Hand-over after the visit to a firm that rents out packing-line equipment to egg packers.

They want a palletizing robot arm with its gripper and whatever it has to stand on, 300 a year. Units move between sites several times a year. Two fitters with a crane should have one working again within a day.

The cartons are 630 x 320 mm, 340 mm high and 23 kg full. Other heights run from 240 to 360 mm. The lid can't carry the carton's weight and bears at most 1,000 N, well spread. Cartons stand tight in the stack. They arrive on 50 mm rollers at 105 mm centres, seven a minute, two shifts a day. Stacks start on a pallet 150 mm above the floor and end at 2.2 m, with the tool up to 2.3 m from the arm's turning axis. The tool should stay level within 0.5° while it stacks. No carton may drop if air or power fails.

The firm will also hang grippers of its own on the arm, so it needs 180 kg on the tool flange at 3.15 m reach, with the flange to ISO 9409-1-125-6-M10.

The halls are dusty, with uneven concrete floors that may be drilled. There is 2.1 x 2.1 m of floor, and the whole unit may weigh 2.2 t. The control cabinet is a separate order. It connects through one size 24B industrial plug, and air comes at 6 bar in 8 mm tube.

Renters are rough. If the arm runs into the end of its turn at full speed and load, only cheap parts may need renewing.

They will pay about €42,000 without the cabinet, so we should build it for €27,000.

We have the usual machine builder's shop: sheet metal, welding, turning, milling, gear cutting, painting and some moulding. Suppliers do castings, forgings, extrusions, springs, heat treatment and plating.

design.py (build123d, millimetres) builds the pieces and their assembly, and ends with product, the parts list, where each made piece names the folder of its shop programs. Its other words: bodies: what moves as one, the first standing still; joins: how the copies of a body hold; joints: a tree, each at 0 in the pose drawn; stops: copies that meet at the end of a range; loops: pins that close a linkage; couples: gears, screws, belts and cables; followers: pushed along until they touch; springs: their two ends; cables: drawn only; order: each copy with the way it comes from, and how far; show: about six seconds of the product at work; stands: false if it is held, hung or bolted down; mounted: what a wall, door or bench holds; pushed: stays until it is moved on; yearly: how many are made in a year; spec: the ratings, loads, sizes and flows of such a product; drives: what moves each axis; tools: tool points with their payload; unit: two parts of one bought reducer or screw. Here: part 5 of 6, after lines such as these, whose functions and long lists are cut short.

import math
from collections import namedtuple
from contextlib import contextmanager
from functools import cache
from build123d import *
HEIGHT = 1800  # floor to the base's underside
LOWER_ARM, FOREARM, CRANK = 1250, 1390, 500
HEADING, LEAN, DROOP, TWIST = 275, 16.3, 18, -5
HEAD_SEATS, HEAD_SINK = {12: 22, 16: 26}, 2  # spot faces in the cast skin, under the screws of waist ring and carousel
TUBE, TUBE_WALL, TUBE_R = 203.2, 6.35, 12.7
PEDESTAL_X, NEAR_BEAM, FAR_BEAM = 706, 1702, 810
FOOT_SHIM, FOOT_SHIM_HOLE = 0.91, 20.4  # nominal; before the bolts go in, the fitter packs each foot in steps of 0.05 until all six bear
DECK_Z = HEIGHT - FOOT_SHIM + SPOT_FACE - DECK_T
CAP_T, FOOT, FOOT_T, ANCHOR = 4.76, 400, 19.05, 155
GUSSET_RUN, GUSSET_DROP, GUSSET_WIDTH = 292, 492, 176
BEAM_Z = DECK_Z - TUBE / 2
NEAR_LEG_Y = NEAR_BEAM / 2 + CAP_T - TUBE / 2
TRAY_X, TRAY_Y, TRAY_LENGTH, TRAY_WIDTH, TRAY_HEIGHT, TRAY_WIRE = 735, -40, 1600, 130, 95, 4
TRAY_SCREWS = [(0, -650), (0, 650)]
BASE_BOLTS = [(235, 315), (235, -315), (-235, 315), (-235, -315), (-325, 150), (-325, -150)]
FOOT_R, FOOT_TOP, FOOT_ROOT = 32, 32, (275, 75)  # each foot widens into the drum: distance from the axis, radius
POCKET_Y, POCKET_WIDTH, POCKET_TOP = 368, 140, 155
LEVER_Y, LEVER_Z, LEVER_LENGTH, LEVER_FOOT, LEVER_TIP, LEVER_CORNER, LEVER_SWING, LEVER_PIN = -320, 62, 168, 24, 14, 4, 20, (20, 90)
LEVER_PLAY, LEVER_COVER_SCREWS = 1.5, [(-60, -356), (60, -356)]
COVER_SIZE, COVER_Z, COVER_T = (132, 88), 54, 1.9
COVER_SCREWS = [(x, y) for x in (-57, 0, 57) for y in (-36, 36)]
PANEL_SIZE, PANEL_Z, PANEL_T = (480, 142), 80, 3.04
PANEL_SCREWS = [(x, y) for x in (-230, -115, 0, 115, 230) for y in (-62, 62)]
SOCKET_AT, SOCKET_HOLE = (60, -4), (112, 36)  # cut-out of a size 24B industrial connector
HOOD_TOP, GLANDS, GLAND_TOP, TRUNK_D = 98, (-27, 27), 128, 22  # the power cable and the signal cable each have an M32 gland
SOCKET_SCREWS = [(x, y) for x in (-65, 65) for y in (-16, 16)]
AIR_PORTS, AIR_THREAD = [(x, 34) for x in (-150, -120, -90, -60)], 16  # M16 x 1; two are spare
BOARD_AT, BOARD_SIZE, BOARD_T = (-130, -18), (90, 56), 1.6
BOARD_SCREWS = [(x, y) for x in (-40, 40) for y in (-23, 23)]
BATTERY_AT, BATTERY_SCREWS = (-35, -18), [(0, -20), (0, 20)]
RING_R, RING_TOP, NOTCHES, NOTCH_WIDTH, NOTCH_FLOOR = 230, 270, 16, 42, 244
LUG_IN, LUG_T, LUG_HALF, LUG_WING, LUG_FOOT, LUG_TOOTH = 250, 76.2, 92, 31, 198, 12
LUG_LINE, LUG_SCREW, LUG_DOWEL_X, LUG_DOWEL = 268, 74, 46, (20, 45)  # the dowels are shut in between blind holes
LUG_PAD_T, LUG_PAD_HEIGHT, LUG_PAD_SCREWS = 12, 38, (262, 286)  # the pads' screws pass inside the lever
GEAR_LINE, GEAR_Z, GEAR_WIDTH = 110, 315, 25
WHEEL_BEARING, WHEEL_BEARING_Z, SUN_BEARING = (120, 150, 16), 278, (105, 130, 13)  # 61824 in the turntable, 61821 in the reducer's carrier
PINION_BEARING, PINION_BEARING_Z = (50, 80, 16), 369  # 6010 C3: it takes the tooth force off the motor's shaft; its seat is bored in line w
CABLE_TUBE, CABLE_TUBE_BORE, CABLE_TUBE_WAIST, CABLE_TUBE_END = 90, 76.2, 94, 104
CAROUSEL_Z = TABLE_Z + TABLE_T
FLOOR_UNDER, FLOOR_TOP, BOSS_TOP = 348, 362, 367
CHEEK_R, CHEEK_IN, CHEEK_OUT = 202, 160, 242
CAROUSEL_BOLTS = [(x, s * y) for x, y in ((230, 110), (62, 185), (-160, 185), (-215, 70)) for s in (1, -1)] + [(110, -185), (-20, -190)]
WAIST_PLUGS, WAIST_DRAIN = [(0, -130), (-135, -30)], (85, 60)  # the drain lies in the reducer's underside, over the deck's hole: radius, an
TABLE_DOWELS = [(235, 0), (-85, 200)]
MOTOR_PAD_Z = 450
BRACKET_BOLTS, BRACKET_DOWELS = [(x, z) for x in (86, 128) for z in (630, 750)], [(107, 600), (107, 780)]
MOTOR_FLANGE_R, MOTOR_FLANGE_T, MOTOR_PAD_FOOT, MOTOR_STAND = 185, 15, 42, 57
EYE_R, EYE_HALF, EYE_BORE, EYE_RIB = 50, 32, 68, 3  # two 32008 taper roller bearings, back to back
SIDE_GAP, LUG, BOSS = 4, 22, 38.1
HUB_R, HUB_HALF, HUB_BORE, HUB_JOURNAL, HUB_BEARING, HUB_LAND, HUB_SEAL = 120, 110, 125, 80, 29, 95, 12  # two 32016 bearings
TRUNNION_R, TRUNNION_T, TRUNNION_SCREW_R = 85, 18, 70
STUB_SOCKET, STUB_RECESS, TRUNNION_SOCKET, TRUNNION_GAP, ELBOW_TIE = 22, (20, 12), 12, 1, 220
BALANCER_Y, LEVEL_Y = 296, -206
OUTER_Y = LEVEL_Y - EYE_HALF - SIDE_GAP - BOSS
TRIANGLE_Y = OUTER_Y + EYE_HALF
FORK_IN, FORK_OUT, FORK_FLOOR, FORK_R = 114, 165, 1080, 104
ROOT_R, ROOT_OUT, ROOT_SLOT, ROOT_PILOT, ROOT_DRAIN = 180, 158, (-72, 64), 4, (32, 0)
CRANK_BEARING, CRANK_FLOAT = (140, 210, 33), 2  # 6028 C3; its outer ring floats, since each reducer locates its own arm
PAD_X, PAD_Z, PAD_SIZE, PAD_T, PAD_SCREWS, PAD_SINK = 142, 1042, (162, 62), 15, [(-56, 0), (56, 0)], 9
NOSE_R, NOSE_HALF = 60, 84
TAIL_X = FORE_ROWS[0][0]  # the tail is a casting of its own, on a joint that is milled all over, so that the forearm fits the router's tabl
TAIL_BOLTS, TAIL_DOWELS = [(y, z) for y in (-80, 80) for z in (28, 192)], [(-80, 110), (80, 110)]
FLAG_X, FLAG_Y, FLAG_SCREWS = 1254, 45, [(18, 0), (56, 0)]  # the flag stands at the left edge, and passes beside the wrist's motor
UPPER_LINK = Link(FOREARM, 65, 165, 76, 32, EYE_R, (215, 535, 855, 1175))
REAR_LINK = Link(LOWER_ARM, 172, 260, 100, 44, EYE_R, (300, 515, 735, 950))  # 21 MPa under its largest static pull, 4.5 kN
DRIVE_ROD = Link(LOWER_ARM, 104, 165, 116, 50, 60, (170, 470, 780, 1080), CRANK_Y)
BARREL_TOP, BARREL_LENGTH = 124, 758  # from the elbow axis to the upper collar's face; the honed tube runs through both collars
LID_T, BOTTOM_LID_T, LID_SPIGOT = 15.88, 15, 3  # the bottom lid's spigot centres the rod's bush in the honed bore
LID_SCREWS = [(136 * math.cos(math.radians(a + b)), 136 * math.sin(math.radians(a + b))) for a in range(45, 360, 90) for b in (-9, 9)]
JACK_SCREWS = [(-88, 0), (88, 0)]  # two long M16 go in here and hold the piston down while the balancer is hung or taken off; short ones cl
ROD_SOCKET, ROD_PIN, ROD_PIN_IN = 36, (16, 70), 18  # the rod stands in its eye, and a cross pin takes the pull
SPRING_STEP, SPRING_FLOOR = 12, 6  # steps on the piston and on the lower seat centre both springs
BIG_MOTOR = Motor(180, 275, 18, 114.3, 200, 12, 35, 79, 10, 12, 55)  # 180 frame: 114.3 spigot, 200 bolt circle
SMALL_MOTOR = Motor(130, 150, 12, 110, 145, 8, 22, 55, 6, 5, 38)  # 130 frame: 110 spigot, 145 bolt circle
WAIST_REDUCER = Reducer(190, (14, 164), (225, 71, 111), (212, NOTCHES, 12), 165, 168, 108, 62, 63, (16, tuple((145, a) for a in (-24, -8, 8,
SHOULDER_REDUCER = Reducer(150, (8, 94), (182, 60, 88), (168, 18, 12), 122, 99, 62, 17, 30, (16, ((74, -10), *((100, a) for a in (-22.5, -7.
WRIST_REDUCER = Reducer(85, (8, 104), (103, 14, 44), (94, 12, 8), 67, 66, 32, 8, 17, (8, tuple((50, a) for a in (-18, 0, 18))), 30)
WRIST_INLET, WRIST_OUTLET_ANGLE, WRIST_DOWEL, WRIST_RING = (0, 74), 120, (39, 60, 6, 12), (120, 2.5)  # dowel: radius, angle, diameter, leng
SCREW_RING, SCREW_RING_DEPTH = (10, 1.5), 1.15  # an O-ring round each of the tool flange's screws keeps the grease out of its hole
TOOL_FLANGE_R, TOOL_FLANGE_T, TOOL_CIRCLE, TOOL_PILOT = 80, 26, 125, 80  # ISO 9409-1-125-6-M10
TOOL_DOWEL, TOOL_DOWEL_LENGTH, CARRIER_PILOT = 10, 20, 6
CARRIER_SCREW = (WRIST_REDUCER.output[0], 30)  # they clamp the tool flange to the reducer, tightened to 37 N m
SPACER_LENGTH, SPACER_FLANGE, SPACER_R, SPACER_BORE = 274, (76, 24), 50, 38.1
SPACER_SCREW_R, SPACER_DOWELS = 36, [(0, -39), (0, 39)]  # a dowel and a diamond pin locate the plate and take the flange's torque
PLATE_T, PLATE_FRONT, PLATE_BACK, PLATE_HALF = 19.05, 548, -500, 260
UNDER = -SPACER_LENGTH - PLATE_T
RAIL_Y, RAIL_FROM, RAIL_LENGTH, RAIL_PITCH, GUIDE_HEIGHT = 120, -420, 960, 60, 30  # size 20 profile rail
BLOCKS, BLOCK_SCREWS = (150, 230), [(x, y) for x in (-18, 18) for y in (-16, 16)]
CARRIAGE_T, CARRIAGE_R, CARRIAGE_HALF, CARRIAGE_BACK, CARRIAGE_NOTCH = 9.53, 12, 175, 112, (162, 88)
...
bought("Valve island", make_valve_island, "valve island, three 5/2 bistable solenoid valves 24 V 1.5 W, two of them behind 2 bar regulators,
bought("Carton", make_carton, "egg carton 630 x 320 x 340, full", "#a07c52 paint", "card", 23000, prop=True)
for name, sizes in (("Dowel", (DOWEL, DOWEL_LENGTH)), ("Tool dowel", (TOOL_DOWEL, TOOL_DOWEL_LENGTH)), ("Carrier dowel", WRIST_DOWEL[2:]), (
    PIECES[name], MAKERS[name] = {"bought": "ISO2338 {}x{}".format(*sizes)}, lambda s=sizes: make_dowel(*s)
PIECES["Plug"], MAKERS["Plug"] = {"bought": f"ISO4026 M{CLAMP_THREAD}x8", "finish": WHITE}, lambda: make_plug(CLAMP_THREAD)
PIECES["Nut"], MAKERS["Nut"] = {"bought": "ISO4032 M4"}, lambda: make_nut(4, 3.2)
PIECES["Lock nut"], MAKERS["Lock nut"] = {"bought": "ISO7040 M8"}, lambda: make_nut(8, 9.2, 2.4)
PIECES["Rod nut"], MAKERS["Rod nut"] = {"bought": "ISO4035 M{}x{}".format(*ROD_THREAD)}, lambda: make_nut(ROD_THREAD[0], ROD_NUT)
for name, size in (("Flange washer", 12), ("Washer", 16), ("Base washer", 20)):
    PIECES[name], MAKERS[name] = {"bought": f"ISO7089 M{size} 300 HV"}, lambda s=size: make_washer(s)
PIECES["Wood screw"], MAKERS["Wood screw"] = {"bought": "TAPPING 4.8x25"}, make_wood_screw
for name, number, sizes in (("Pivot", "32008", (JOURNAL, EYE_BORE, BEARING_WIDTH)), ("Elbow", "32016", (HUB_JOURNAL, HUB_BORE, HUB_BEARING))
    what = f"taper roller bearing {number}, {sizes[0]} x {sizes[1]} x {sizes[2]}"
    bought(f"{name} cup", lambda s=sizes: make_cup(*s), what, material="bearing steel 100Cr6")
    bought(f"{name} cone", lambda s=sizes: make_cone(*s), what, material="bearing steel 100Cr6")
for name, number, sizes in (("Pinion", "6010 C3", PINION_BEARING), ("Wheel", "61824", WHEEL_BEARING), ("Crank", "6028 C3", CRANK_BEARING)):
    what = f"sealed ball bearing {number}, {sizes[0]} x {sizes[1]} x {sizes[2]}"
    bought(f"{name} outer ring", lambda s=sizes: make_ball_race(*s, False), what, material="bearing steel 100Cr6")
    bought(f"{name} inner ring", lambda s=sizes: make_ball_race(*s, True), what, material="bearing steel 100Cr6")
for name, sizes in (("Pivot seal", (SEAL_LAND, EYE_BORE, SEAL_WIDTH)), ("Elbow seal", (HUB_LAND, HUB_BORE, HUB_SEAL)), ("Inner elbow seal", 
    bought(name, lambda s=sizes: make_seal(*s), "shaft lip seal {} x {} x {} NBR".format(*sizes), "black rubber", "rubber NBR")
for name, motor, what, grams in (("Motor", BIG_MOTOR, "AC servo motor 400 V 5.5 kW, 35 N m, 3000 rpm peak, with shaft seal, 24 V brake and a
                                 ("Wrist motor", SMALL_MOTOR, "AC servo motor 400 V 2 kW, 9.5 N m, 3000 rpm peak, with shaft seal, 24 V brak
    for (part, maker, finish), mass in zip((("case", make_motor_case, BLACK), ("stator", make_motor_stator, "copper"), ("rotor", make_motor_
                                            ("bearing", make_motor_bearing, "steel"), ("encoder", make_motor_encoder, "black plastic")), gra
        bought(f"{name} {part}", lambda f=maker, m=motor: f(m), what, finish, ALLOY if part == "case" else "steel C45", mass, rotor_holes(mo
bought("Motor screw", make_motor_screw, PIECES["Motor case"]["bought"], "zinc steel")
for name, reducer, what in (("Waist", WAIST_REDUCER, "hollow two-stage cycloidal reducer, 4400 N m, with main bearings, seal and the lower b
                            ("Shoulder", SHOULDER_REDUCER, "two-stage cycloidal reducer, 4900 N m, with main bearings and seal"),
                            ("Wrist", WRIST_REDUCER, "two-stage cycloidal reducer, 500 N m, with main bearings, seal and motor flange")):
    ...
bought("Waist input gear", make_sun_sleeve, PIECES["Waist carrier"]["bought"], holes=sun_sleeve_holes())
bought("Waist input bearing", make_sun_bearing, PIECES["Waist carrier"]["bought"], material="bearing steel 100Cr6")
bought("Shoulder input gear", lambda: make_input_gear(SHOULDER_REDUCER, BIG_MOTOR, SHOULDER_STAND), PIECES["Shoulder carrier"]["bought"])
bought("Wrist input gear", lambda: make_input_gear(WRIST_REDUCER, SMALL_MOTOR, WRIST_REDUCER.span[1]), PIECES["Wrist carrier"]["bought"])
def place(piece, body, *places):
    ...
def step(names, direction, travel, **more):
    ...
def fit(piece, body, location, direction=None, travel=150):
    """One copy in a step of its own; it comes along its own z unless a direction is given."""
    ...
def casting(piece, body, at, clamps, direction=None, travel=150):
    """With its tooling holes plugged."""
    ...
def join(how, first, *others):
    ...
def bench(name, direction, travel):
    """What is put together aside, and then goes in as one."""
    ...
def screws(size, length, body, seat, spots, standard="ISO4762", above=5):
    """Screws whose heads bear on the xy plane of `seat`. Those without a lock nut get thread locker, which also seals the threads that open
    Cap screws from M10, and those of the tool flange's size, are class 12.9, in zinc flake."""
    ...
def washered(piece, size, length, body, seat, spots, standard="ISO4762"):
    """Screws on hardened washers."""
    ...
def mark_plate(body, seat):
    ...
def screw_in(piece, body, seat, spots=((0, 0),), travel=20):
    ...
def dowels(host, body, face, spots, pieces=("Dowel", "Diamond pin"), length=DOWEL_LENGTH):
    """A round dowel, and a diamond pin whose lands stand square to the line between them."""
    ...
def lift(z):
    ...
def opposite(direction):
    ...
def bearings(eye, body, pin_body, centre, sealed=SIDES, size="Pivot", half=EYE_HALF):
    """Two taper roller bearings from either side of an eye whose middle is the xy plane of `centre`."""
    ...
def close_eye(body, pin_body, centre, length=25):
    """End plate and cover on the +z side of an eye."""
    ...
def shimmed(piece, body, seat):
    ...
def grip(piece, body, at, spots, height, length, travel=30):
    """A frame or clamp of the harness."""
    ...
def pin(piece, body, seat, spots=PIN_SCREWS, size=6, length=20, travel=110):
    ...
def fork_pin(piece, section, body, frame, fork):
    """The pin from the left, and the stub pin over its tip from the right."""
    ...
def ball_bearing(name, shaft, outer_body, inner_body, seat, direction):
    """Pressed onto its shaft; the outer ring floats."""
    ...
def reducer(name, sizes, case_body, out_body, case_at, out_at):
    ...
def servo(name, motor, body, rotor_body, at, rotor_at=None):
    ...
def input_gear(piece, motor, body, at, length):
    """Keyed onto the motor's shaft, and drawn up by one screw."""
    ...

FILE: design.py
def build_pedestal():
    """Welded all round, and painted afterwards. The machined deck goes on last, with balanced stitch welds."""
    along_y = lambda x, length: Pos(x, length / 2, BEAM_Z) * RIGHT
    legs = []
    for x, y in ((PEDESTAL_X, -NEAR_LEG_Y), (PEDESTAL_X, NEAR_LEG_Y), (-PEDESTAL_X, 0)):
        foot = fit("Foot plate", "ground", Pos(x, y, 0))
        legs.append(fit("Leg", "ground", Pos(x, y, FOOT_T)))
        join("weld", foot, legs[-1])
    near = fit("Near beam", "ground", along_y(PEDESTAL_X, NEAR_BEAM), UP)
    far = fit("Far beam", "ground", along_y(-PEDESTAL_X, FAR_BEAM - 2 * CAP_T), UP)
    join("weld", near, *legs[:2])
    join("weld", far, legs[2])
    for beam, x, length in ((near, PEDESTAL_X, NEAR_BEAM), (far, -PEDESTAL_X, FAR_BEAM - 2 * CAP_T)):
        for s in SIDES:
            join("weld", beam, fit("Beam cap", "ground", Pos(x, 0, BEAM_Z) * Rot(0, 0, 90 + 90 * s) * RIGHT * lift(length / 2)))
    slope = math.degrees(math.atan2(GUSSET_RUN, GUSSET_DROP))
    for leg, beam, x, y, s in ((legs[0], near, PEDESTAL_X, -NEAR_LEG_Y, 1), (legs[1], near, PEDESTAL_X, NEAR_LEG_Y, -1), (legs[2], far, -PEDESTAL_X, 0, 1), (legs[2], far, -PEDESTAL_X, 0, -1)):
        corner = Pos(x, y + s * TUBE / 2, BEAM_Z - TUBE / 2) * Rot(0, 0, 90 * s)
        outward = way(corner, GUSSET_DROP, 0, -GUSSET_RUN)
        cheeks = step(place("Gusset", "ground", *(corner * Pos(0, y, 0) * RIGHT for y in (GUSSET_WIDTH / 2, CAP_T - GUSSET_WIDTH / 2))), outward, 300)
        for cheek in cheeks:
            join("weld", cheek, leg, beam)
        join("weld", fit("Gusset web", "ground", corner * lift(-GUSSET_DROP) * Rot(0, slope - 90, 0) * FLIP, outward), *cheeks)
    crosses = [fit("Cross beam", "ground", Pos(TUBE / 2 - PEDESTAL_X, s * (FAR_BEAM - TUBE) / 2, BEAM_Z) * Rot(0, 90, 0), UP, 250) for s in SIDES]
    for cross in crosses:
        join("weld", cross, near, far)
    join("weld", fit("Deck", "ground", lift(DECK_Z)), *crosses)


def build_base():
    step(place("Foot shim", "ground", *(BASE * Pos(*s, -FOOT_SHIM) for s in BASE_BOLTS)), UP, 20)
    base = fit("Base", "ground", BASE)
    washered("Base washer", 20, 70, "ground", BASE * lift(FOOT_TOP), BASE_BOLTS, "ISO4017")
    fit("Stop lever", "stop lever", STOP_LEVER, UP)
    join("press", base, fit("Lever pin", "ground", BASE * LEVER_FACE.location * lift(-LEVER_PIN[1]), travel=100))
    fit("Lever cover", "ground", BASE * lift(POCKET_TOP))
    screws(5, 10, "ground", BASE * lift(POCKET_TOP + COVER_T), LEVER_COVER_SCREWS)
    grip("Waist frame", "ground", BASE_GRIP, SOCKET_SCREWS, FRAME_T, 25, 200)
    for face in [*POCKET_FACES, BOX_SIDE]:
        fit("Pocket cover", "ground", BASE * face.location)
        screws(5, 10, "ground", BASE * face.location * lift(COVER_T), COVER_SCREWS)
    with bench("connector panel", way(PANEL), 120):
        fit("Panel", "ground", PANEL)
        fit("Socket", "ground", PANEL * Pos(*SOCKET_AT, PANEL_T))
        screws(4, 12, "ground", PANEL * Pos(*SOCKET_AT, PANEL_T + 4), SOCKET_SCREWS)
        inside = PANEL * Pos(*BOARD_AT) * FLIP
        step(place("Nut", "ground", *(PANEL * Pos(*s) * FLIP for s in shifted(SOCKET_SCREWS, SOCKET_AT))), way(inside), 20)
        step(place("Board spacer", "ground", *(inside * Pos(*s) for s in BOARD_SCREWS)), way(inside), 20)
        fit("Battery board", "ground", inside * lift(10))
        screws(3, 6, "ground", inside * lift(10 + BOARD_T), BOARD_SCREWS)
        fit("Battery", "ground", PANEL * Pos(*BATTERY_AT) * FLIP)
        screws(4, 12, "ground", PANEL * Pos(*BATTERY_AT, PANEL_T), BATTERY_SCREWS)
        step(place("Air port", "ground", *(PANEL * Pos(*s, PANEL_T) for s in AIR_PORTS)), way(PANEL), 30)
        step(place("Port nut", "ground", *(PANEL * Pos(*s) * FLIP for s in AIR_PORTS)), way(inside), 30)
    screws(5, 14, "ground", PANEL * lift(PANEL_T), PANEL_SCREWS)
    fit("Earth lug", "ground", EARTH, travel=30)  # on bare metal
    screws(8, 16, "ground", EARTH * lift(1.5), [(0, 0)], "ISO4017")
    tray = Pos(TRAY_X, TRAY_Y, DECK_Z)
    fit("Cable tray", "ground", tray)
    screws(6, 10, "ground", tray * lift(TRAY_WIRE), TRAY_SCREWS)


def build_waist():
    """Liquid sealant closes the gear room's joints: under the turntable, the carousel and the motor."""
    unit = reducer("Waist", WAIST_REDUCER, "ground", "carousel", BASE * WAIST_GEARBOX, TURN * WAIST_GEARBOX) + place("Waist input bearing", "carousel", TURN * WAIST_GEARBOX)
    step(unit, UP, 250)
    screw_in("Grease plug", "carousel", TURN * WAIST_GEARBOX * lift(WAIST_REDUCER.length), [polar(*WAIST_DRAIN)])
    fit("Waist ring", "ground", BASE)
    screws(12, 100, "ground", BASE * lift(NOTCH_FLOOR - HEAD_SINK), case_screws(WAIST_REDUCER))
    with bench("waist input gear", UP, 250):  # it comes loose with the reducer, and stands on the press's table to take its bearing
        ball_bearing("Wheel", fit("Waist input gear", "centre wheel", WHEEL * WAIST_GEARBOX, UP), "carousel", "centre wheel", TURN * lift(WHEEL_BEARING_Z), UP)
    with bench("turntable", UP, 150):
        table, lug = fit("Turntable", "carousel", TURN), TURN * flank(-1, -LUG_IN).location
        join("press", table, *step(place("Lug dowel", "carousel", *(TURN * bottom(LUG_TOP).location * Pos(*s, -LUG_DOWEL[1] / 2) for s in LUG_DOWELS)), DOWN, 40))
        with bench("stop lug", DOWN, 60):
            fit("Stop lug", "carousel", lug)
            for face in LUG_PAD_FACES:
                fit("Lug pad", "carousel", lug * face.location, travel=30)
                screws(6, 20, "carousel", lug * face.location * lift(LUG_PAD_T), LUG_PAD_SPOTS)
        screws(16, 60, "carousel", TURN * bottom(LUG_STEP).location, LUG_SCREWS)
    screws(16, 50, "carousel", TURN * lift(CAROUSEL_Z), output_screws(WAIST_REDUCER))
    dowels(table, "carousel", TURN * lift(CAROUSEL_Z), TABLE_DOWELS)
    fit("Centre wheel", "centre wheel", WHEEL * lift(GEAR_Z))
    screws(6, 30, "centre wheel", WHEEL * lift(GEAR_Z + GEAR_WIDTH), WHEEL_SCREWS)
    with bench("cable tube", UP, 300):
        tube = fit("Cable tube", "carousel", TURN)
        rings = [fit("O-ring", "carousel", TURN * lift(z), direction, 30) for z, direction in zip(O_RINGS, (UP, DOWN))]
        join("press", tube, *(fit("Tube mouth", "carousel", TURN * end, travel=30) for end in (lift(TUBE_TOP), lift(CABLE_TUBE_END) * FLIP)))
    for ring, bore_of in zip(rings, (casting("Carousel", "carousel", TURN, carousel_clamps(), travel=200), "Waist carrier-1")):
        join("press", ring, tube, bore_of)  # squeezed by 22% between groove and bore
    screws(16, 90, "carousel", TURN * lift(BOSS_TOP - HEAD_SINK), CAROUSEL_BOLTS, above=700)
    screw_in("Grease plug", "carousel", TURN * lift(FLOOR_TOP), WAIST_PLUGS)
    grip("Waist frame", "carousel", CAROUSEL_GRIP, SOCKET_SCREWS, FRAME_T, 30)
    with bench("waist motor", UP, 300):
        rotor = TURN * Pos(*MOTOR_AT) * Rot(0, 0, GEAR_LINE)
        servo("Motor", BIG_MOTOR, "carousel", "waist rotor", WAIST_MOTOR, rotor * lift(MOTOR_PAD_Z))
        with bench("pinion", DOWN, 150):
            ball_bearing("Pinion", fit("Pinion", "waist rotor", rotor * lift(PINION_Z)), "carousel", "waist rotor", rotor * lift(PINION_BEARING_Z), UP)
        screws(12, 80, "waist rotor", rotor * lift(PINION_Z) * FLIP, [(0, 0)])
    screws(12, 35, "carousel", WAIST_MOTOR * lift(BIG_MOTOR.flange), motor_screws(BIG_MOTOR))
    screw_in("Buffer", "carousel", TURN * BUFFER_FACE.location, BUFFER_SPOTS)
    screw_in("Buffer", "carousel", TURN * HEEL_FACE.location)
    fit("Stop roller", "carousel", TURN * flank(1, 1 - CHEEK_IN, *ROLLER_AT).location, travel=30)
    screws(20, 110, "carousel", TURN * BRACKET_PAD.location, [ROLLER_AT])
    mark_plate("carousel", TURN * CRANK_MARK_FACE.location)


def build_shoulder():
    """Liquid sealant closes each reducer's joints with its arm, its flange and its motor."""
    with bench("lower arm", UP, 600):
        casting("Lower arm", "lower arm", ARM, lower_arm_clamps())
        screw_in("Grease plug", "lower arm", ARM * flank(-1, ROOT_POCKET).location, [ROOT_DRAIN])
        with bench("crank", opposite(ACROSS), 150):
            ball_bearing("Crank", casting("Crank", "crank", CRANK_ARM, crank_clamps()), "lower arm", "crank", ARM * ROOT_BEARING_FACE.location * lift(-CRANK_BEARING[2]), ACROSS)
            screw_in("Grease plug", "crank", CRANK_ARM * flank(1, -ROOT_POCKET).location, [ROOT_DRAIN])
        pad = ARM * PAD_FACE.location
        fit("Stop pad", "lower arm", ARM, way(pad))
        screws(6, 16, "lower arm", pad * lift(PAD_T - PAD_SINK), PAD_SCREWS, "ISO7380", PAD_SINK)
        screw_in("Buffer", "lower arm", ARM * BACK_BUFFER_FACE.location, BUFFER_SPOTS)
        grip("Arm frame", "lower arm", ARM * ARM_FRAME_FACE.location, ARM_FRAME_SCREWS, FRAME_T, 30)
    for s, turn, body, frame in ((1, LEFT, "lower arm", ARM), (-1, RIGHT, "crank", CRANK_ARM)):
        face, rotor = Pos(0, s * (ROOT_OUT - ROOT_PILOT), 0) * turn, f"{body} rotor"
        step(reducer("Shoulder", SHOULDER_REDUCER, "carousel", body, SHOULDER * face, frame * face), way(SHOULDER * face), 200)
        screws(16, 120, body, frame * face * lift(SHOULDER_REDUCER.length), output_screws(SHOULDER_REDUCER))
        cheek = SHOULDER * Pos(0, s * CHEEK_OUT, 0) * turn
        fit("Motor flange", "carousel", cheek)
        washered("Flange washer", 12, 65, "carousel", cheek * lift(MOTOR_FLANGE_T), case_screws(SHOULDER_REDUCER))  # 55 kN each: 178 MPa on the flange, and friction for twice the peak torque
        screw_in("Grease plug", "carousel", cheek * lift(MOTOR_PAD_FOOT), FLANGE_PLUGS)
        with bench(f"{body} motor", way(cheek), 200):
            servo("Motor", BIG_MOTOR, "carousel", rotor, SHOULDER_MOTORS[s])
            input_gear("Shoulder input gear", BIG_MOTOR, rotor, SHOULDER_MOTORS[s] * lift(-SHOULDER_STAND), 70)
        screws(12, 35, "carousel", SHOULDER_MOTORS[s] * lift(BIG_MOTOR.flange), motor_screws(BIG_MOTOR))


def build_elbow():
    with bench("forearm", way(ARM), 500):
        forearm = casting("Forearm", "forearm", FORE, forearm_clamps())
        bearings(forearm, "forearm", "lower arm", FORE * LEFT, size="Elbow", half=HUB_HALF)
        bearings(forearm, "forearm", "wrist", FORE * Pos(FOREARM, 0, 0) * LEFT, half=NOSE_HALF)
        joint = FORE * back(TAIL_X).location
        dowels(forearm, "forearm", joint, TAIL_DOWELS)
        casting("Tail", "forearm", FORE, tail_clamps(), way(joint))
        # 70 kN each: 150 MPa on the milled seats, and 10.3 MPa on the joint, against 6.6 of bending at the crank's peak torque
        washered("Washer", 16, 110, "forearm", FORE * back(TAIL_SEAT).location, TAIL_BOLTS)
        for face in HOSE_CLAMP_FACES:
            grip("Hose clamp", "forearm", FORE * face.location, clamp_screws(HOSE_CLAMP), HOSE_CLAMP.height, 25)
        grip("Twin clamp", "forearm", FORE * TWIN_CLAMP_FACE.location, clamp_screws(TWIN_CLAMP), TWIN_CLAMP.height, 30, 220)
        fit("Hose bracket", "forearm", FORE * FLAG_FACE.location)
        screws(5, 14, "forearm", FORE * FLAG_FACE.location * lift(PANEL_T), FLAG_SCREWS)
    for piece, face in zip(("Balancer trunnion", "Triangle trunnion"), FORK_FACES):
        seat = shimmed("Trunnion shim", "lower arm", ARM * face.location)
        fit(piece, "lower arm", seat)
        screws(10, 35, "lower arm", seat * lift(TRUNNION_T), TRUNNION_SCREWS)
        if piece == "Balancer trunnion":
            fit("End shim", "lower arm", seat * lift(BALANCER_TRUNNION_SECTION[0][1]) * FLIP)
    upright = Rot(0, LEAN - 90, 0) * RIGHT  # a link's x along the lower arm, its bow to the rear
    with bench("drive rod", way(SHOULDER, -1, 0, 0.15), 400):
        at = CRANK_PIN * Rot(0, -DROOP, 0) * upright
        rod = casting("Drive rod", "drive rod", at, link_clamps(DRIVE_ROD))
        bearings(rod, "drive rod", "crank", at)
        bearings(rod, "drive rod", "forearm", at * Pos(LOWER_ARM, 0, DRIVE_ROD.offset))
    for body, frame, fork in (("crank", CRANK_ARM, CRANK_FORK), ("forearm", FORE, TAIL_FORK)):
        fork_pin("Drive rod pin", DRIVE_ROD_PIN_SECTION, body, frame, fork)
    hub, bracket = ELBOW * Pos(0, TRIANGLE_Y, 0) * RIGHT, TURN * BRACKET_PAD.location
    dowels("Carousel-1", "carousel", bracket, BRACKET_DOWELS)
    with bench("rear parallelogram", way(hub), 150):
        at = REAR_FOOT * upright
        link = casting("Rear link", "rear link", at, link_clamps(REAR_LINK))
        eyes = [(body, at * Pos(x, 0, 0) * FLIP) for body, x in (("carousel", 0), ("triangle", LOWER_ARM))]
        for body, centre in eyes:
            bearings(link, "rear link", body, centre, [-1])
        fit("Level bracket", "carousel", bracket)
        triangle = casting("Triangle", "triangle", hub * lift(EYE_HALF - TRIANGLE_FACE), triangle_clamps())
        bearings(triangle, "triangle", "lower arm", hub, [-1])
        for (body, centre), frame in zip(eyes, (REAR_FOOT, REAR_TOP)):
            pin("Link pin", body, frame * Pos(0, OUTER_Y - LEVEL_Y, 0) * RIGHT)
            close_eye("rear link", body, centre)
    screws(16, 60, "carousel", bracket * lift(BOSS), BRACKET_BOLTS)
    close_eye("triangle", "lower arm", hub, ELBOW_TIE)  # this screw also ties the two trunnions


def build_wrist():
    with bench("wrist", way(WRIST, 1, 0, 0), 250):
        casting("Wrist", "wrist", WRIST, wrist_clamps())
        mark_plate("wrist", WRIST * WRIST_MARK_FACE.location)
        grip("Twin clamp", "wrist", WRIST_CLAMP, clamp_screws(TWIN_CLAMP), TWIN_CLAMP.height, 30)
        with bench("bulkhead", UP, 150):
            fit("Bulkhead", "wrist", BULKHEAD)
            for piece, nut, y in zip(("Tool socket", "Air port", "Air port"), ("Socket nut", "Port nut", "Port nut"), BULKHEAD_PORTS):
                fit(piece, "wrist", BULKHEAD * Pos(0, y, PANEL_T), travel=50)
                fit(nut, "wrist", BULKHEAD * Pos(0, y) * FLIP, travel=50)
        screws(5, 14, "wrist", BULKHEAD * lift(PANEL_T), BULKHEAD_SCREWS)
        with bench("wrist drive", DOWN, 400):
            out = TOOL * lift(TOOL_FLANGE_T)
            step(reducer("Wrist", WRIST_REDUCER, "wrist", "tool", WRIST_GEARBOX, out), UP, 100)
            screw_in("Grease plug", "wrist", WRIST_GEARBOX * lift(WRIST_REDUCER.span[1]), [WRIST_INLET])
            with bench("wrist motor", UP, 150):
                servo("Wrist motor", SMALL_MOTOR, "wrist", "wrist rotor", WRIST_MOTOR)
                input_gear("Wrist input gear", SMALL_MOTOR, "wrist rotor", WRIST_MOTOR * lift(-WRIST_REDUCER.span[1]), 50)
            screws(8, 25, "wrist", WRIST_MOTOR * lift(SMALL_MOTOR.flange), motor_screws(SMALL_MOTOR), above=SMALL_MOTOR.length)
        screws(8, 45, "wrist", WRIST_GEARBOX * lift(WRIST_REDUCER.flange[1]) * FLIP, case_screws(WRIST_REDUCER))
        with bench("tool flange", DOWN, 150):
            flange = fit("Tool flange", "tool", TOOL)
            join("press", flange, fit("Carrier dowel", "tool", TOOL * Pos(*WRIST_DOWEL_AT, TOOL_FLANGE_T - WRIST_DOWEL[3] / 2), travel=30))
            fit("Flange ring", "tool", TOOL * lift(sum(RING_GROOVE[2:]) / 2), travel=30)
            step(place("Screw ring", "tool", *(TOOL * Pos(*s, TOOL_FLANGE_T - SCREW_RING_DEPTH / 2) for s in output_screws(WRIST_REDUCER))), UP, 30)
            screw_in("Grease plug", "tool", TOOL * OUTLET_FACE.location)
        screws(*CARRIER_SCREW, "tool", TOOL * lift(10) * FLIP, output_screws(WRIST_REDUCER))
    fork_pin("Wrist pin", WRIST_PIN_SECTION, "wrist", WRIST, WRIST_FORK)
    with bench("upper link", way(FORE), 300):
        at = FRONT_TOP * Rot(0, DROOP, 0) * RIGHT
        link = casting("Upper link", "upper link", at, link_clamps(UPPER_LINK))
        eyes = [("triangle", at * FLIP, FRONT_TOP * Pos(0, OUTER_Y - LEVEL_Y, 0) * RIGHT), ("wrist", at * Pos(FOREARM, 0, 0), WRIST * HORN_FACE.location)]
        for body, centre, _ in eyes:
            bearings(link, "upper link", body, centre, [-1])
    for body, centre, seat in eyes:
        pin("Link pin", body, seat)
        close_eye("upper link", body, centre)

def build_balancer():
    """Its springs are closed in a press. The jack screws then set its eyes to the pins' distance, and give way to short ones once it hangs."""
    pin("Post pin", "carousel", TURN * LUG_FACE.location, POST_PIN_SCREWS, 10, 30)
    head, foot = BALANCER * lift(-BARREL_TOP), BARREL_FOOT
    up, down, bush = way(foot), way(foot, z=-1), foot * FLIP * lift(BOTTOM_LID_T)
    with bench("balancer", ACROSS, 200):
        join("weld", fit("Barrel", "barrel", foot), fit("Barrel collar", "barrel", foot, down), fit("Barrel collar", "barrel", head * FLIP, up))
        fit("Bottom lid", "barrel", foot * FLIP)
        screws(10, 35, "barrel", bush, LID_SCREWS, "ISO10642")
        with bench("rod bush", down, 120):
            join("press", fit("Rod bush", "barrel", bush), fit("Wiper", "barrel", bush, travel=20))
            screw_in("Grease nipple", "barrel", bush * NIPPLE_FACE.location)
        screws(6, 25, "barrel", bush * lift(BUSH_T), BUSH_SCREWS)
        for piece, z in (("Spring seat", 0), ("Inner spring", SPRING_FLOOR + SPRING_STEP), ("Outer spring", SPRING_FLOOR)):
            fit(piece, "barrel", foot * lift(LID_SPIGOT + z), travel=BARREL_LENGTH + 20)
        with bench("piston", up, 950):
            rod, crown = fit("Piston rod", "piston", ROD_END * lift(ROD_FOOT)), ROD_END * lift(PISTON_AT)
            fit("Piston", "piston", crown)
            screws(20, 50, "piston", crown * lift(PISTON_WEB - SPRING_STEP), [(0, 0)])
            STEPS[-1].append({"put": place("Guide band", "piston", crown), "in_place": "wound"})
        eye = fit("Rod eye", "piston", ROD_END * LEFT * Rot(0, 0, 180), down, 60)
        join("press", fit("Rod pin", "piston", ROD_END * front(-ROD_PIN[1] / 2, z=ROD_FOOT + ROD_PIN_IN).location, travel=90), eye, rod)
        bearings(eye, "piston", "carousel", ROD_END * LEFT, [-1])
        with bench("top lid", up, 80):
            fit("Top lid", "barrel", head)
            eye = fit("Top eye", "barrel", BALANCER * LEFT, up, 40)
            screws(16, 40, "barrel", head * FLIP, TOP_EYE_SCREWS)
            bearings(eye, "barrel", "lower arm", BALANCER * LEFT, [-1])
        screws(10, 35, "barrel", head * lift(LID_T), LID_SCREWS)
    close_eye("barrel", "lower arm", BALANCER * LEFT)
    close_eye("piston", "carousel", ROD_END * LEFT)
    screws(16, 16, "barrel", head * lift(LID_T), JACK_SCREWS, "ISO4017")


def cylinder(piece, actuator, body, at, rod_turn, out=0):
    step(place(piece, "tool", at) + place(f"{piece} rod", body, at * Rot(0, 0, rod_turn) * lift(-out)), way(at), 150)
    screw_in("Check valve", "tool", at * cylinder_port(actuator, actuator.held).location)


def build_gripper():
    over, under, forward = TOOL * lift(-SPACER_LENGTH), TOOL * lift(UNDER) * FLIP, way(TOOL, 1, 0, 0)
    facing = lambda x: TOOL * front(x).location
    with bench("tool spacer", DOWN, 150):
        spacer = fit("Tool spacer", "tool", TOOL)
        join("press", spacer, fit("Tool dowel", "tool", TOOL * Pos(*TOOL_DOWEL_AT, -TOOL_DOWEL_LENGTH / 2), travel=30))
        dowels(spacer, "tool", over * FLIP, SPACER_DOWELS, ("Tool dowel", "Tool diamond pin"), TOOL_DOWEL_LENGTH)
    screws(10, 35, "tool", TOOL * lift(-SPACER_FLANGE[1]) * FLIP, TOOL_SCREWS, "ISO10642")
    fit("Gripper plate", "tool", TOOL * lift(UNDER), DOWN)
    screws(12, 45, "tool", under, SPACER_SCREWS, "ISO10642")
    for at, turn in zip(PRESS_CYLINDERS, (0, 180)):
        cylinder("Cylinder", PRESS_AIR, "presser", at, turn)
    screws(8, 35, "tool", under, CYLINDER_SPOTS)
    step(place("Beacon base", "tool", over * Pos(*BEACON_AT)) + place("Beacon dome", "tool", over * Pos(*BEACON_AT)), UP, 30)
    screws(8, 35, "tool", under, [(BEACON_AT[0], -BEACON_AT[1])])
    blocks = []
    for s in SIDES:
        rail = TOOL * Pos(0, s * RAIL_Y, UNDER)
        blocks += step(place("Rail", "tool", rail) + place("Guide block", "fork", *(rail * Pos(x, 0, 0) for x in BLOCKS)), DOWN, 50)[1:]
    covered = [spot for spot in RAIL_SPOTS if BLOCKS[0] - 45 < spot[0] < BLOCKS[1] + 45]
    screws(5, 20, "tool", under * lift(9), [spot for spot in RAIL_SPOTS if spot not in covered])
    screws(5, 20, "tool", under * lift(9), covered)
    STEPS[-1][-1]["aside"] = {block: [round(FORK_OPEN * v, 3) for v in forward] for block in blocks}
    fit("Valve island", "tool", TOOL * Pos(*VALVE_AT, UNDER), DOWN)
    fit("Fork stop", "tool", TOOL * front(STOP_X, z=UNDER).location, DOWN)
    screws(6, 30, "tool", over, shifted(VALVE_SCREWS, VALVE_AT) + STOP_SPOTS)
    carriage = TOOL * lift(CARRIAGE_Z) * FLIP
    fit("Carriage", "fork", carriage)
    screws(5, 16, "fork", carriage * lift(CARRIAGE_T), BLOCK_SPOTS)
    with bench("fork cylinder", DOWN, 100):
        mount = TOOL * front(PUSH_X, z=UNDER).location
        fit("Cylinder mount", "tool", mount)
        cylinder("Fork cylinder", FORK_AIR, "fork", FORK_CYLINDER, 180, -FORK_SHUT)
        screws(8, 35, "tool", mount * Pos(0, -PUSH_DROP, PLATE_T), square_of(CYLINDER_BOLTS))
        rod = FORK_CYLINDER * lift(FORK_SHUT)
        fit("Rod nut", "fork", rod * lift(-JOINT_SOCKET[0]), forward, 40)
        step(place("Joint stud", "fork", rod) + place("Joint housing", "fork", rod), forward, 40)
    screws(8, 35, "tool", over, MOUNT_SPOTS)
    screws(8, 20, "fork", carriage * lift(CARRIAGE_T + JOINT_FOOT), JOINT_SPOTS)
    fit("Presser", "presser", TOOL * lift(PRESSER_Z), DOWN)
    for s in SIDES:
        screws(8, 20, "presser", TOOL * flank(-s, s * (PRESS_AT[1] - TANG - PRESSER_T), PRESS_AT[0], -SPACER_LENGTH).location, [(0, -s * d) for d in TANG_HOLES])
    with bench("back frame", DOWN, 600):
        posts_top, uprights, columns = UNDER - POST_FOOT_T, [], []
        for s in SIDES:
            foot = fit("Post foot", "tool", TOOL * Pos(0, s * POST_Y, posts_top))
            columns.append(fit("Post", "tool", TOOL * Pos(POST_X, s * POST_Y, POST_END), DOWN))
            gusset = fit("Post gusset", "tool", TOOL * flank(-1, s * POST_Y + SLAT_T / 2, POST_X + POST / 2, posts_top).location, way(TOOL, 1, 0, -1))
            uprights.append(fit("Upright", "tool", TOOL * Pos(POST_X - POST, s * POST_Y, POST_END + 6), opposite(forward)))
            join("weld", columns[-1], foot, gusset, uprights[-1])
            join("weld", foot, gusset)
        join("weld", fit("Cross tube", "tool", TOOL * flank(-1, POST_SPAN / 2, POST_X - POST / 2 - CROSS_TUBE[0] / 2, CROSS_TUBE_Z).location, opposite(forward)), *columns)
        join("weld", fit("Sill", "tool", TOOL * flank(-1, POST_Y - POST / 2, POST_X, POST_END + POST / 2).location, DOWN), *columns)
        for z in SLATS:
            join("weld", fit("Slat", "tool", facing(SLAT_X) * Pos(0, z), opposite(forward)), *uprights)
        fit("Back board", "tool", facing(SLAT_X - WOOD_T) * Pos(0, WOOD_Z), opposite(forward))
        step(place("Wood screw", "tool", *(facing(SLAT_X + SLAT_T) * Pos(*s) for s in WOOD_SCREWS)), forward, 30)
    screws(8, 30, "tool", over, POST_SPOTS)
    with bench("fork", DOWN, 200):
        inner = fit("Inner fork plate", "fork", facing(FORK_X))
        stays = step(place("Fork stay", "fork", *(facing(FORK_X) * Pos(*s) for s in FORK_STAYS)), forward, 30)
        outer = fit("Outer fork plate", "fork", facing(SHANK[1]))
        for plate in (inner, outer):
            join("weld", plate, *stays)  # plug welds
        step(place("Tine", "fork", *(TOOL * flank(-1, y + TINE_T / 2).location for y in TINES)), DOWN, 150)
        screws(6, 16, "fork", facing(SHANK[1] + FORK_T), [(y, z) for y in TINES for z in TINE_SCREWS])
        screws(6, 16, "fork", TOOL * back(FORK_X).location, [(y, TINE_BACK_SCREW) for y in TINES])
    for y, z in sorted(FORK_BOLTS, key=lambda s: abs(s[0])):
        fit("Fork spacer", "fork", facing(SHANK[0]) * Pos(y, z), way(TOOL, 0, y, 0), 200)
    screws(8, 70, "fork", facing(SHANK[1] + FORK_T), FORK_BOLTS)
    step(place("Lock nut", "fork", *(TOOL * back(FORK_X - CARRIAGE_T).location * Pos(*s) for s in FORK_BOLTS)), opposite(forward), 20)
    fit("Carton", "carton", TOOL * Pos(SLAT_X - WOOD_T - CARTON[0] / 2 - 0.2, 0, TINE_TOP), opposite(forward), 400)


def build():
    build_pedestal()
    build_base()
    build_waist()
    build_shoulder()
    build_elbow()
    build_wrist()
    build_balancer()
    build_gripper()


def copies(piece):
    shape = MAKERS[piece]()
    return [location * shape for location in PLACES[piece]]


build()

if __name__ == "__main__":
    assembly = Compound(children=[
        *copies("Foot plate"),  # Foot plate
        *copies("Leg"),  # Leg
        *copies("Near beam"),  # Near beam
        *copies("Far beam"),  # Far beam
        *copies("Beam cap"),  # Beam cap
        *copies("Gusset"),  # Gusset
        *copies("Gusset web"),  # Gusset web
        *copies("Cross beam"),  # Cross beam
        *copies("Deck"),  # Deck
        *copies("Foot shim"),  # Foot shim
        *copies("Base"),  # Base
        *copies("Base washer"),  # Base washer
        *copies("Bolt M20x70"),  # Bolt M20x70
        *copies("Stop lever"),  # Stop lever
        *copies("Lever pin"),  # Lever pin
        *copies("Lever cover"),  # Lever cover
        *copies("Screw M5x10"),  # Screw M5x10
        *copies("Waist frame"),  # Waist frame
        *copies("Screw M5x25"),  # Screw M5x25
        *copies("Pocket cover"),  # Pocket cover
        *copies("Panel"),  # Panel
        *copies("Socket"),  # Socket
        *copies("Screw M4x12"),  # Screw M4x12
        *copies("Nut"),  # Nut
        *copies("Board spacer"),  # Board spacer
        *copies("Battery board"),  # Battery board
        *copies("Screw M3x6"),  # Screw M3x6
        *copies("Battery"),  # Battery
        *copies("Air port"),  # Air port
        *copies("Port nut"),  # Port nut
        *copies("Screw M5x14"),  # Screw M5x14
        *copies("Earth lug"),  # Earth lug
        *copies("Bolt M8x16"),  # Bolt M8x16
        *copies("Cable tray"),  # Cable tray
        *copies("Screw M6x10"),  # Screw M6x10
        *copies("Waist reducer case"),  # Waist reducer case
        *copies("Waist carrier"),  # Waist carrier
        *copies("Waist main bearing"),  # Waist main bearing
        *copies("Waist crankshaft"),  # Waist crankshaft
        *copies("Waist first disc"),  # Waist first disc
        *copies("Waist second disc"),  # Waist second disc
        *copies("Waist input bearing"),  # Waist input bearing
        *copies("Waist input gear"),  # Waist input gear
        *copies("Grease plug"),  # Grease plug
        *copies("Waist ring"),  # Waist ring
        *copies("Screw M12x100"),  # Screw M12x100
        *copies("Wheel outer ring"),  # Wheel outer ring
        *copies("Wheel inner ring"),  # Wheel inner ring
        *copies("Turntable"),  # Turntable
        *copies("Lug dowel"),  # Lug dowel
        *copies("Stop lug"),  # Stop lug
        *copies("Lug pad"),  # Lug pad
        *copies("Screw M16x60"),  # Screw M16x60
        *copies("Screw M16x50"),  # Screw M16x50
        *copies("Dowel"),  # Dowel
        *copies("Diamond pin"),  # Diamond pin
        *copies("Centre wheel"),  # Centre wheel
        *copies("Screw M6x30"),  # Screw M6x30
        *copies("Cable tube"),  # Cable tube
        *copies("O-ring"),  # O-ring
        *copies("Tube mouth"),  # Tube mouth
        *copies("Carousel"),  # Carousel
        *copies("Plug"),  # Plug
        *copies("Screw M16x90"),  # Screw M16x90
        *copies("Screw M5x30"),  # Screw M5x30
        *copies("Motor case"),  # Motor case
        *copies("Motor rotor"),  # Motor rotor
        *copies("Motor stator"),  # Motor stator
        *copies("Motor brake"),  # Motor brake
        *copies("Motor encoder"),  # Motor encoder
        *copies("Motor bearing"),  # Motor bearing
        *copies("Motor screw"),  # Motor screw
        *copies("Pinion"),  # Pinion
        *copies("Pinion outer ring"),  # Pinion outer ring
        *copies("Pinion inner ring"),  # Pinion inner ring
        *copies("Screw M12x80"),  # Screw M12x80
        *copies("Screw M12x35"),  # Screw M12x35
        *copies("Buffer"),  # Buffer
        *copies("Stop roller"),  # Stop roller
        *copies("Screw M20x110"),  # Screw M20x110
        *copies("Mark plate"),  # Mark plate
        *copies("Screw M4x8"),  # Screw M4x8
        *copies("Lower arm"),  # Lower arm
        *copies("Crank"),  # Crank
        *copies("Crank outer ring"),  # Crank outer ring
        *copies("Crank inner ring"),  # Crank inner ring
        *copies("Stop pad"),  # Stop pad
        *copies("Button screw M6x16"),  # Button screw M6x16
        *copies("Arm frame"),  # Arm frame
        *copies("Shoulder reducer case"),  # Shoulder reducer case
        *copies("Shoulder carrier"),  # Shoulder carrier
        *copies("Shoulder main bearing"),  # Shoulder main bearing
        *copies("Shoulder crankshaft"),  # Shoulder crankshaft
        *copies("Shoulder first disc"),  # Shoulder first disc
        *copies("Shoulder second disc"),  # Shoulder second disc
        *copies("Screw M16x120"),  # Screw M16x120
        *copies("Motor flange"),  # Motor flange
        *copies("Flange washer"),  # Flange washer
        *copies("Screw M12x65"),  # Screw M12x65
        *copies("Shoulder input gear"),  # Shoulder input gear
        *copies("Screw M12x70"),  # Screw M12x70
        *copies("Forearm"),  # Forearm
        *copies("Inner elbow seal"),  # Inner elbow seal
        *copies("Elbow cup"),  # Elbow cup
        *copies("Elbow cone"),  # Elbow cone
        *copies("Elbow seal"),  # Elbow seal
        *copies("Pivot cup"),  # Pivot cup
        *copies("Pivot cone"),  # Pivot cone
        *copies("Pivot seal"),  # Pivot seal
        *copies("Tail"),  # Tail
        *copies("Washer"),  # Washer
        *copies("Screw M16x110"),  # Screw M16x110
        *copies("Hose clamp"),  # Hose clamp
        *copies("Twin clamp"),  # Twin clamp
        *copies("Hose bracket"),  # Hose bracket
        *copies("Trunnion shim"),  # Trunnion shim
        *copies("Balancer trunnion"),  # Balancer trunnion
        *copies("Screw M10x35"),  # Screw M10x35
        *copies("Triangle trunnion"),  # Triangle trunnion
        *copies("Drive rod"),  # Drive rod
        *copies("Pin shim"),  # Pin shim
        *copies("Drive rod pin"),  # Drive rod pin
        *copies("Stub pin"),  # Stub pin
        *copies("Screw M6x20"),  # Screw M6x20
        *copies("Button screw M8x10"),  # Button screw M8x10
        *copies("Screw M12x30"),  # Screw M12x30
        *copies("Rear link"),  # Rear link
        *copies("Level bracket"),  # Level bracket
        *copies("Triangle"),  # Triangle
        *copies("Link pin"),  # Link pin
        *copies("End shim"),  # End shim
        *copies("End plate"),  # End plate
        *copies("Screw M12x25"),  # Screw M12x25
        *copies("Eye cover"),  # Eye cover
        *copies("Screw M12x220"),  # Screw M12x220
        *copies("Wrist"),  # Wrist
        *copies("Bulkhead"),  # Bulkhead
        *copies("Tool socket"),  # Tool socket
        *copies("Socket nut"),  # Socket nut
        *copies("Wrist reducer case"),  # Wrist reducer case
        *copies("Wrist carrier"),  # Wrist carrier
        *copies("Wrist main bearing"),  # Wrist main bearing
        *copies("Wrist crankshaft"),  # Wrist crankshaft
        *copies("Wrist first disc"),  # Wrist first disc
        *copies("Wrist second disc"),  # Wrist second disc
        *copies("Wrist motor case"),  # Wrist motor case
        *copies("Wrist motor rotor"),  # Wrist motor rotor
        *copies("Wrist motor stator"),  # Wrist motor stator
        *copies("Wrist motor brake"),  # Wrist motor brake
        *copies("Wrist motor encoder"),  # Wrist motor encoder
        *copies("Wrist motor bearing"),  # Wrist motor bearing
        *copies("Wrist input gear"),  # Wrist input gear
        *copies("Screw M5x50"),  # Screw M5x50
        *copies("Screw M8x25"),  # Screw M8x25
        *copies("Screw M8x45"),  # Screw M8x45
        *copies("Tool flange"),  # Tool flange
        *copies("Carrier dowel"),  # Carrier dowel
        *copies("Flange ring"),  # Flange ring
        *copies("Screw ring"),  # Screw ring
        *copies("Screw M8x30"),  # Screw M8x30
        *copies("Wrist pin"),  # Wrist pin
        *copies("Upper link"),  # Upper link
        *copies("Post pin"),  # Post pin
        *copies("Screw M10x30"),  # Screw M10x30
        *copies("Barrel"),  # Barrel
        *copies("Barrel collar"),  # Barrel collar
        *copies("Bottom lid"),  # Bottom lid
        *copies("Countersunk screw M10x35"),  # Countersunk screw M10x35
        *copies("Rod bush"),  # Rod bush
        *copies("Wiper"),  # Wiper
        *copies("Grease nipple"),  # Grease nipple
        *copies("Screw M6x25"),  # Screw M6x25
        *copies("Spring seat"),  # Spring seat
        *copies("Inner spring"),  # Inner spring
        *copies("Outer spring"),  # Outer spring
        *copies("Piston rod"),  # Piston rod
        *copies("Piston"),  # Piston
        *copies("Screw M20x50"),  # Screw M20x50
        *copies("Guide band"),  # Guide band
        *copies("Rod eye"),  # Rod eye
        *copies("Rod pin"),  # Rod pin
        *copies("Top lid"),  # Top lid
        *copies("Top eye"),  # Top eye
        *copies("Screw M16x40"),  # Screw M16x40
        *copies("Bolt M16x16"),  # Bolt M16x16
        *copies("Tool spacer"),  # Tool spacer
        *copies("Tool dowel"),  # Tool dowel
        *copies("Tool diamond pin"),  # Tool diamond pin
        *copies("Gripper plate"),  # Gripper plate
        *copies("Countersunk screw M12x45"),  # Countersunk screw M12x45
        *copies("Cylinder"),  # Cylinder
        *copies("Cylinder rod"),  # Cylinder rod
        *copies("Check valve"),  # Check valve
        *copies("Screw M8x35"),  # Screw M8x35
        *copies("Beacon base"),  # Beacon base
        *copies("Beacon dome"),  # Beacon dome
        *copies("Rail"),  # Rail
        *copies("Guide block"),  # Guide block
        *copies("Screw M5x20"),  # Screw M5x20
        *copies("Valve island"),  # Valve island
        *copies("Fork stop"),  # Fork stop
        *copies("Carriage"),  # Carriage
        *copies("Screw M5x16"),  # Screw M5x16
        *copies("Cylinder mount"),  # Cylinder mount
        *copies("Fork cylinder"),  # Fork cylinder
        *copies("Fork cylinder rod"),  # Fork cylinder rod
        *copies("Rod nut"),  # Rod nut
        *copies("Joint stud"),  # Joint stud
        *copies("Joint housing"),  # Joint housing
        *copies("Screw M8x20"),  # Screw M8x20
        *copies("Presser"),  # Presser
        *copies("Post foot"),  # Post foot
        *copies("Post"),  # Post
        *copies("Post gusset"),  # Post gusset
        *copies("Upright"),  # Upright
        *copies("Cross tube"),  # Cross tube
        *copies("Sill"),  # Sill
        *copies("Slat"),  # Slat
        *copies("Back board"),  # Back board
        *copies("Wood screw"),  # Wood screw
        *copies("Inner fork plate"),  # Inner fork plate
        *copies("Fork stay"),  # Fork stay
        *copies("Outer fork plate"),  # Outer fork plate
        *copies("Tine"),  # Tine
        *copies("Screw M6x16"),  # Screw M6x16
        *copies("Fork spacer"),  # Fork spacer
        *copies("Screw M8x70"),  # Screw M8x70
        *copies("Lock nut"),  # Lock nut
        *copies("Carton"),  # Carton
    ])


def hinge(name, on, moves, frame, axis=ACROSS, **more):
    return {"name": name, "type": "hinge", "on": on, "moves": moves, "at": point(frame), "axis": axis, **more}


def slide(name, on, moves, frame, axis, **more):
    return {**hinge(name, on, moves, frame, axis, **more), "type": "slide"}


def from_pose(limits, pose):
    return [round(limit - pose, 1) for limit in limits]


X, Y, Z, X_, Y_, Z_ = (1, 0, 0), (0, 1, 0), (0, 0, 1), (-1, 0, 0), (0, -1, 0), (0, 0, -1)
TRUNK, SLEEVE, EARTH_WIRE = (TRUNK_D, "#26282e plastic"), (22, "#6c6e74 plastic"), (6, "#9db52a plastic")


def via(body, frame, *stations):
    """Each station is a point and the cable's heading there."""
    return [[body, point(frame, *at), way(frame, *heading)] for at, heading in stations]


def cable(kind, *legs):
    return {"d": kind[0], "finish": kind[1], "through": [station for leg in legs for station in leg]}

def from_the_panel(number):
    kind, _, at = LINES[number]
    if kind is AIR:
        return via("ground", PANEL, ((*AIR_PORTS[number - len(LINES)], PANEL_T - 16), Z_))
    return via("ground", PANEL, ((*shifted([at], SOCKET_AT)[0], -22), Z_))


def through_the_waist(number):
    """Nothing grips a line between the frames on base and carousel, 1.7 m apart along the slack loop. It lies straight in the middle of the range, and twists 106 degrees a metre at its ends."""
    _, (x, y), (across_frame, up_frame) = LINES[number]
    loop = []
    for angle, r, z, part in ((45, LOOP_R, 62, 0.2), (115, LOOP_R, 50, 0.5), (185, LOOP_R, 42, 0.8), (255, LOOP_R, 40, 1), (320, LOOP_R - 10, 40, 1)):
        loop.append(((*polar(r + (1 - part) * across_frame - part * y, angle), z + (1 - part) * up_frame - part * x), (*polar(1, angle + 100), 0)))
    return [*from_the_panel(number), *via("ground", BASE_GRIP, ((across_frame, up_frame, FRAME_T), Z_), ((across_frame, up_frame, -FRAME_T), Z_)),
            *via("ground", BASE, *loop, ((64, -y, 40 - x), X_), ((-x, -y, CABLE_TUBE_END), Z)), *via("carousel", TURN, ((x, y, TUBE_TOP), Z)),
            *via("carousel", CAROUSEL_GRIP, ((across_frame, up_frame, -FRAME_T), Z), ((across_frame, up_frame, FRAME_T), Z))]


def to_motor(body, frame, motor, kind):
    at = (-18, motor.frame / 2 + SOCKET_STAND[motor], motor.length - 7) if kind is not ENCODER else (-49, 28, motor.length + 2 + motor.cap / 2)
    return via(body, frame, (at, Y_))


def out_of_cheek(s, dx=0):
    return via("carousel", TURN, ((246 + dx, s * 200, 420), (0, s, 0)), ((258 + dx, s * 345, 420), (0.15, s, 0.2)) if s > 0 else ((228 + dx, s * 380, 385), (-0.35, s, 0)),
               ((305 + dx, 525, 492), (0.25, 0.6, 0.75)) if s > 0 else ((170 + dx, -520, 490), (-0.15, -0.35, 1)))


def up_the_arm(number):
    """Through the shoulder's axis, where it only bends, and in front of the elbow's shaft, where it draws on a bow of slack in the forearm. It hangs from the frame under the elbow."""
    y = across_arm(number)
    return [*through_the_waist(number), *via("carousel", TURN, ((310, y, 600), (0.35, 0, 1))),
            *via("lower arm", ARM, ((0, y, 60), Z), ((ARM_FRAME_X, y, FORK_FLOOR - 14), Z), ((ARM_FRAME_X, y, FORK_FLOOR + FRAME_T), Z)), *via("forearm", FORE, ((ELBOW_BOW, y, 0), (0.3, 0, 1)))]


def through_clamp(body, at, clamp, number, heading=X):
    y = across_arm(number) - clamp_middle(clamp)
    return via(body, at, *(((x * heading[0], y, clamp.height / 2), heading) for x in (-12, 12)))


def round_the_wrist(y, y_out):
    """As the forearm droops, each line wraps round its nose, and draws on a bow of slack before or behind it."""
    return via("forearm", FORE, ((1150, y, -8), (1, 0, -0.25)), ((1258, y, -78), (0.8, 0, -0.6))) + via("wrist", WRIST, ((10, y_out, -96), X))


def to_wrist_motor(number, rise):
    y = across_arm(number)
    y_out = WRIST_CLAMP_AT[1] + y - clamp_middle(TWIN_CLAMP)
    return [*up_the_arm(number), *via("forearm", FORE, ((240, y, 150), X)), *through_clamp("forearm", FORE * TWIN_CLAMP_FACE.location, TWIN_CLAMP, number, X_),
            *via("forearm", FORE, ((810, y + 80, -6), X), ((1000, y - 20, 76), X)), *round_the_wrist(y, y_out), *through_clamp("wrist", WRIST_CLAMP, TWIN_CLAMP, number),
            *via("wrist", WRIST, *rise), *to_motor("wrist", WRIST_MOTOR, SMALL_MOTOR, LINES[number][0])]


def to_bulkhead(number, port):
    y = across_arm(number)
    return [*up_the_arm(number), *via("forearm", FORE, ((100, y, 180), (0.5, 0, 1)), ((215, y, 266), (1, 0, 0.05))),
            *(s for face in HOSE_CLAMP_FACES for s in through_clamp("forearm", FORE * face.location, HOSE_CLAMP, number)), *via("forearm", FORE, ((950, y, 90), (1, 0, -0.65)), ((1040, y + 20, -15), (1, 0, -0.3))),
            *round_the_wrist(y, (y + BULKHEAD_AT[1] + port) / 2), *via("wrist", BULKHEAD, ((-80, port, 52), Z), ((-40, port, 96), X), ((0, port, PANEL_T + 10), Z_))]


def down_to_valves(port, under, hole, dx, dy, inlet):
    """From the bulkhead, with a loop of 800 mm, which winds once round the tool spacer either way."""
    x, s = HOSE_HOLES[hole][0] + dx, SIDES[hole]
    loop = [((-135, 70, -120), Z_), ((-185, 85, -215), X_), ((-235, 90, -120), Z), ((-280, 85, -45), X_), ((-325, 75, -130), Z_)]
    return [*via("wrist", BULKHEAD, ((0, port, PANEL_T - under), Z_), ((0, port, -70), Z_)),
            *via("tool", TOOL, *(((a, s * b + dy, c), heading) for (a, b, c), heading in loop), ((x, HOSE_HOLES[hole][1] + dy, UNDER + 4), Z_),
                 ((x - 30, HOSE_HOLES[hole][1] + dy, UNDER - 22), X_), ((VALVE_AT[0] + 45, inlet, UNDER - 12), X_))]


def up_from_valve(valve, z, hole, dx, dy):
    x, y = HOSE_HOLES[hole]
    return via("tool", TOOL, ((VALVE_AT[0] + 30, 30 * valve, UNDER - z), X), ((x + dx, y + dy, UNDER + 12), Z))


def to_port(cylinder_at, actuator, port):
    return via("tool", cylinder_at * cylinder_port(actuator, port).location, ((0, 0, CHECK_VALVE[1] if port == actuator.held else 16), Z_))


def pilot_tube(cylinder_at, actuator):
    """Air for the other way opens the check valve."""
    s, (free, held) = 2 * actuator.held - 1, (cylinder_at * cylinder_port(actuator, port).location for port in (1 - actuator.held, actuator.held))
    return cable(PILOT_AIR, via("tool", free, ((0, 7 * s, 9), (0, s, 0))), via("tool", held, ((0, -s * CHECK_VALVE[0] / 2, 14), (0, s, 0))))


def reed_leads(cylinder_at, actuator, way_back, inputs):
    return [cable(LEAD, via("tool", cylinder_at, ((x - 4, y, z), X_)), via("tool", TOOL, *way_back(4 * k), ((VALVE_AT[0] + 45, inlet, UNDER - 5), X_)))
            for k, ((x, y, z), inlet) in enumerate(zip(reed_switches(actuator), inputs))]


def from_presser(hole):
    (x, y), s = HOSE_HOLES[hole], SIDES[hole]
    return lambda d: [((-150, s * (236 + d), 6 - SPACER_LENGTH), (-1, -0.3 * s, 0)), ((x + 5 - d, y + s * 24, 14 - SPACER_LENGTH), (0, -s, 0)), ((x + 5 - d, y - s * 12, UNDER + 6), Z_),
                      ((x - 24, y - s * (16 + d), UNDER - 6), X_)]


def along_the_tray(dx, start):
    """From `start` along the tray, to the cabinet's duct in the floor."""
    x, deck, end = TRAY_X + dx, DECK_Z - HEIGHT + 20, TRAY_Y + TRAY_LENGTH / 2
    return via("ground", BASE, ((x, start, deck), Y), ((x, end + 60, deck), Y), ((x, end + 170, deck - 110), Z_), ((x, end + 150, 140 - HEIGHT), Z_), ((x, end + 260, FOOT_T + 12 - HEIGHT), Y))


def from_plug(gland, dx):
    """From its gland in the plug's hood, over the tray's edge and round a service loop."""
    x = TRAY_X + dx
    return [*via("ground", PANEL, *(((SOCKET_AT[0] + gland, SOCKET_AT[1], PANEL_T + z), Z) for z in (HOOD_TOP, GLAND_TOP))),
            *via("ground", BASE, ((x, dx - 80, 72), (0, -1, -0.15)), ((x, -440, 10), Y_), ((x, -820, 130), Y_), ((x, -894, 56), Z_)), *along_the_tray(dx, -820)]


# Rails, all from the cabinet through the base's plug, motors and brakes in one trunk cable, encoders and tool in the other; the cabinet's breakers and fuses protect each:
#   400 V three-phase from four servo drives: 13 A rated and 33 A peak to each large motor, 5 A and 13 A to the wrist's. Thick cables, 4 x 2.5 mm2, whose fourth core earths the motor and its link.
#   24 V 6 A: the four brakes (1 A each, on a pair in each thick cable, from the drives' brake outputs), and by the tool cable, which unplugs at the wrist's bulkhead, the valve island:
#     three valves, its pressure switch, the six reed switches on its inputs, and the beacon.
#   5 V 0.2 A from each drive to its encoder (thin black cables); 3.6 V from the battery, through the battery board's fuse and diodes, keeps the four counts without power.
#   Air from two ports on the panel to the valve island, and on to the cylinders (blue tubes): 6 bar to the fork, 2 bar to the presser.
#     If the air fails, a check valve on each cylinder keeps the presser down and the fork shut. An exhaust throttle at each port sets its speed.
#   A 10 mm2 earth wire from the lug on the base bonds robot and pedestal to the cabinet.
# The stop buttons on pendant, cabinet and gate drop the cabinet's two-channel safety relay: it cuts the drives, the brakes close, and the valves keep their state.
BOARD = PANEL * Pos(*BOARD_AT) * FLIP * lift(10 + BOARD_T)
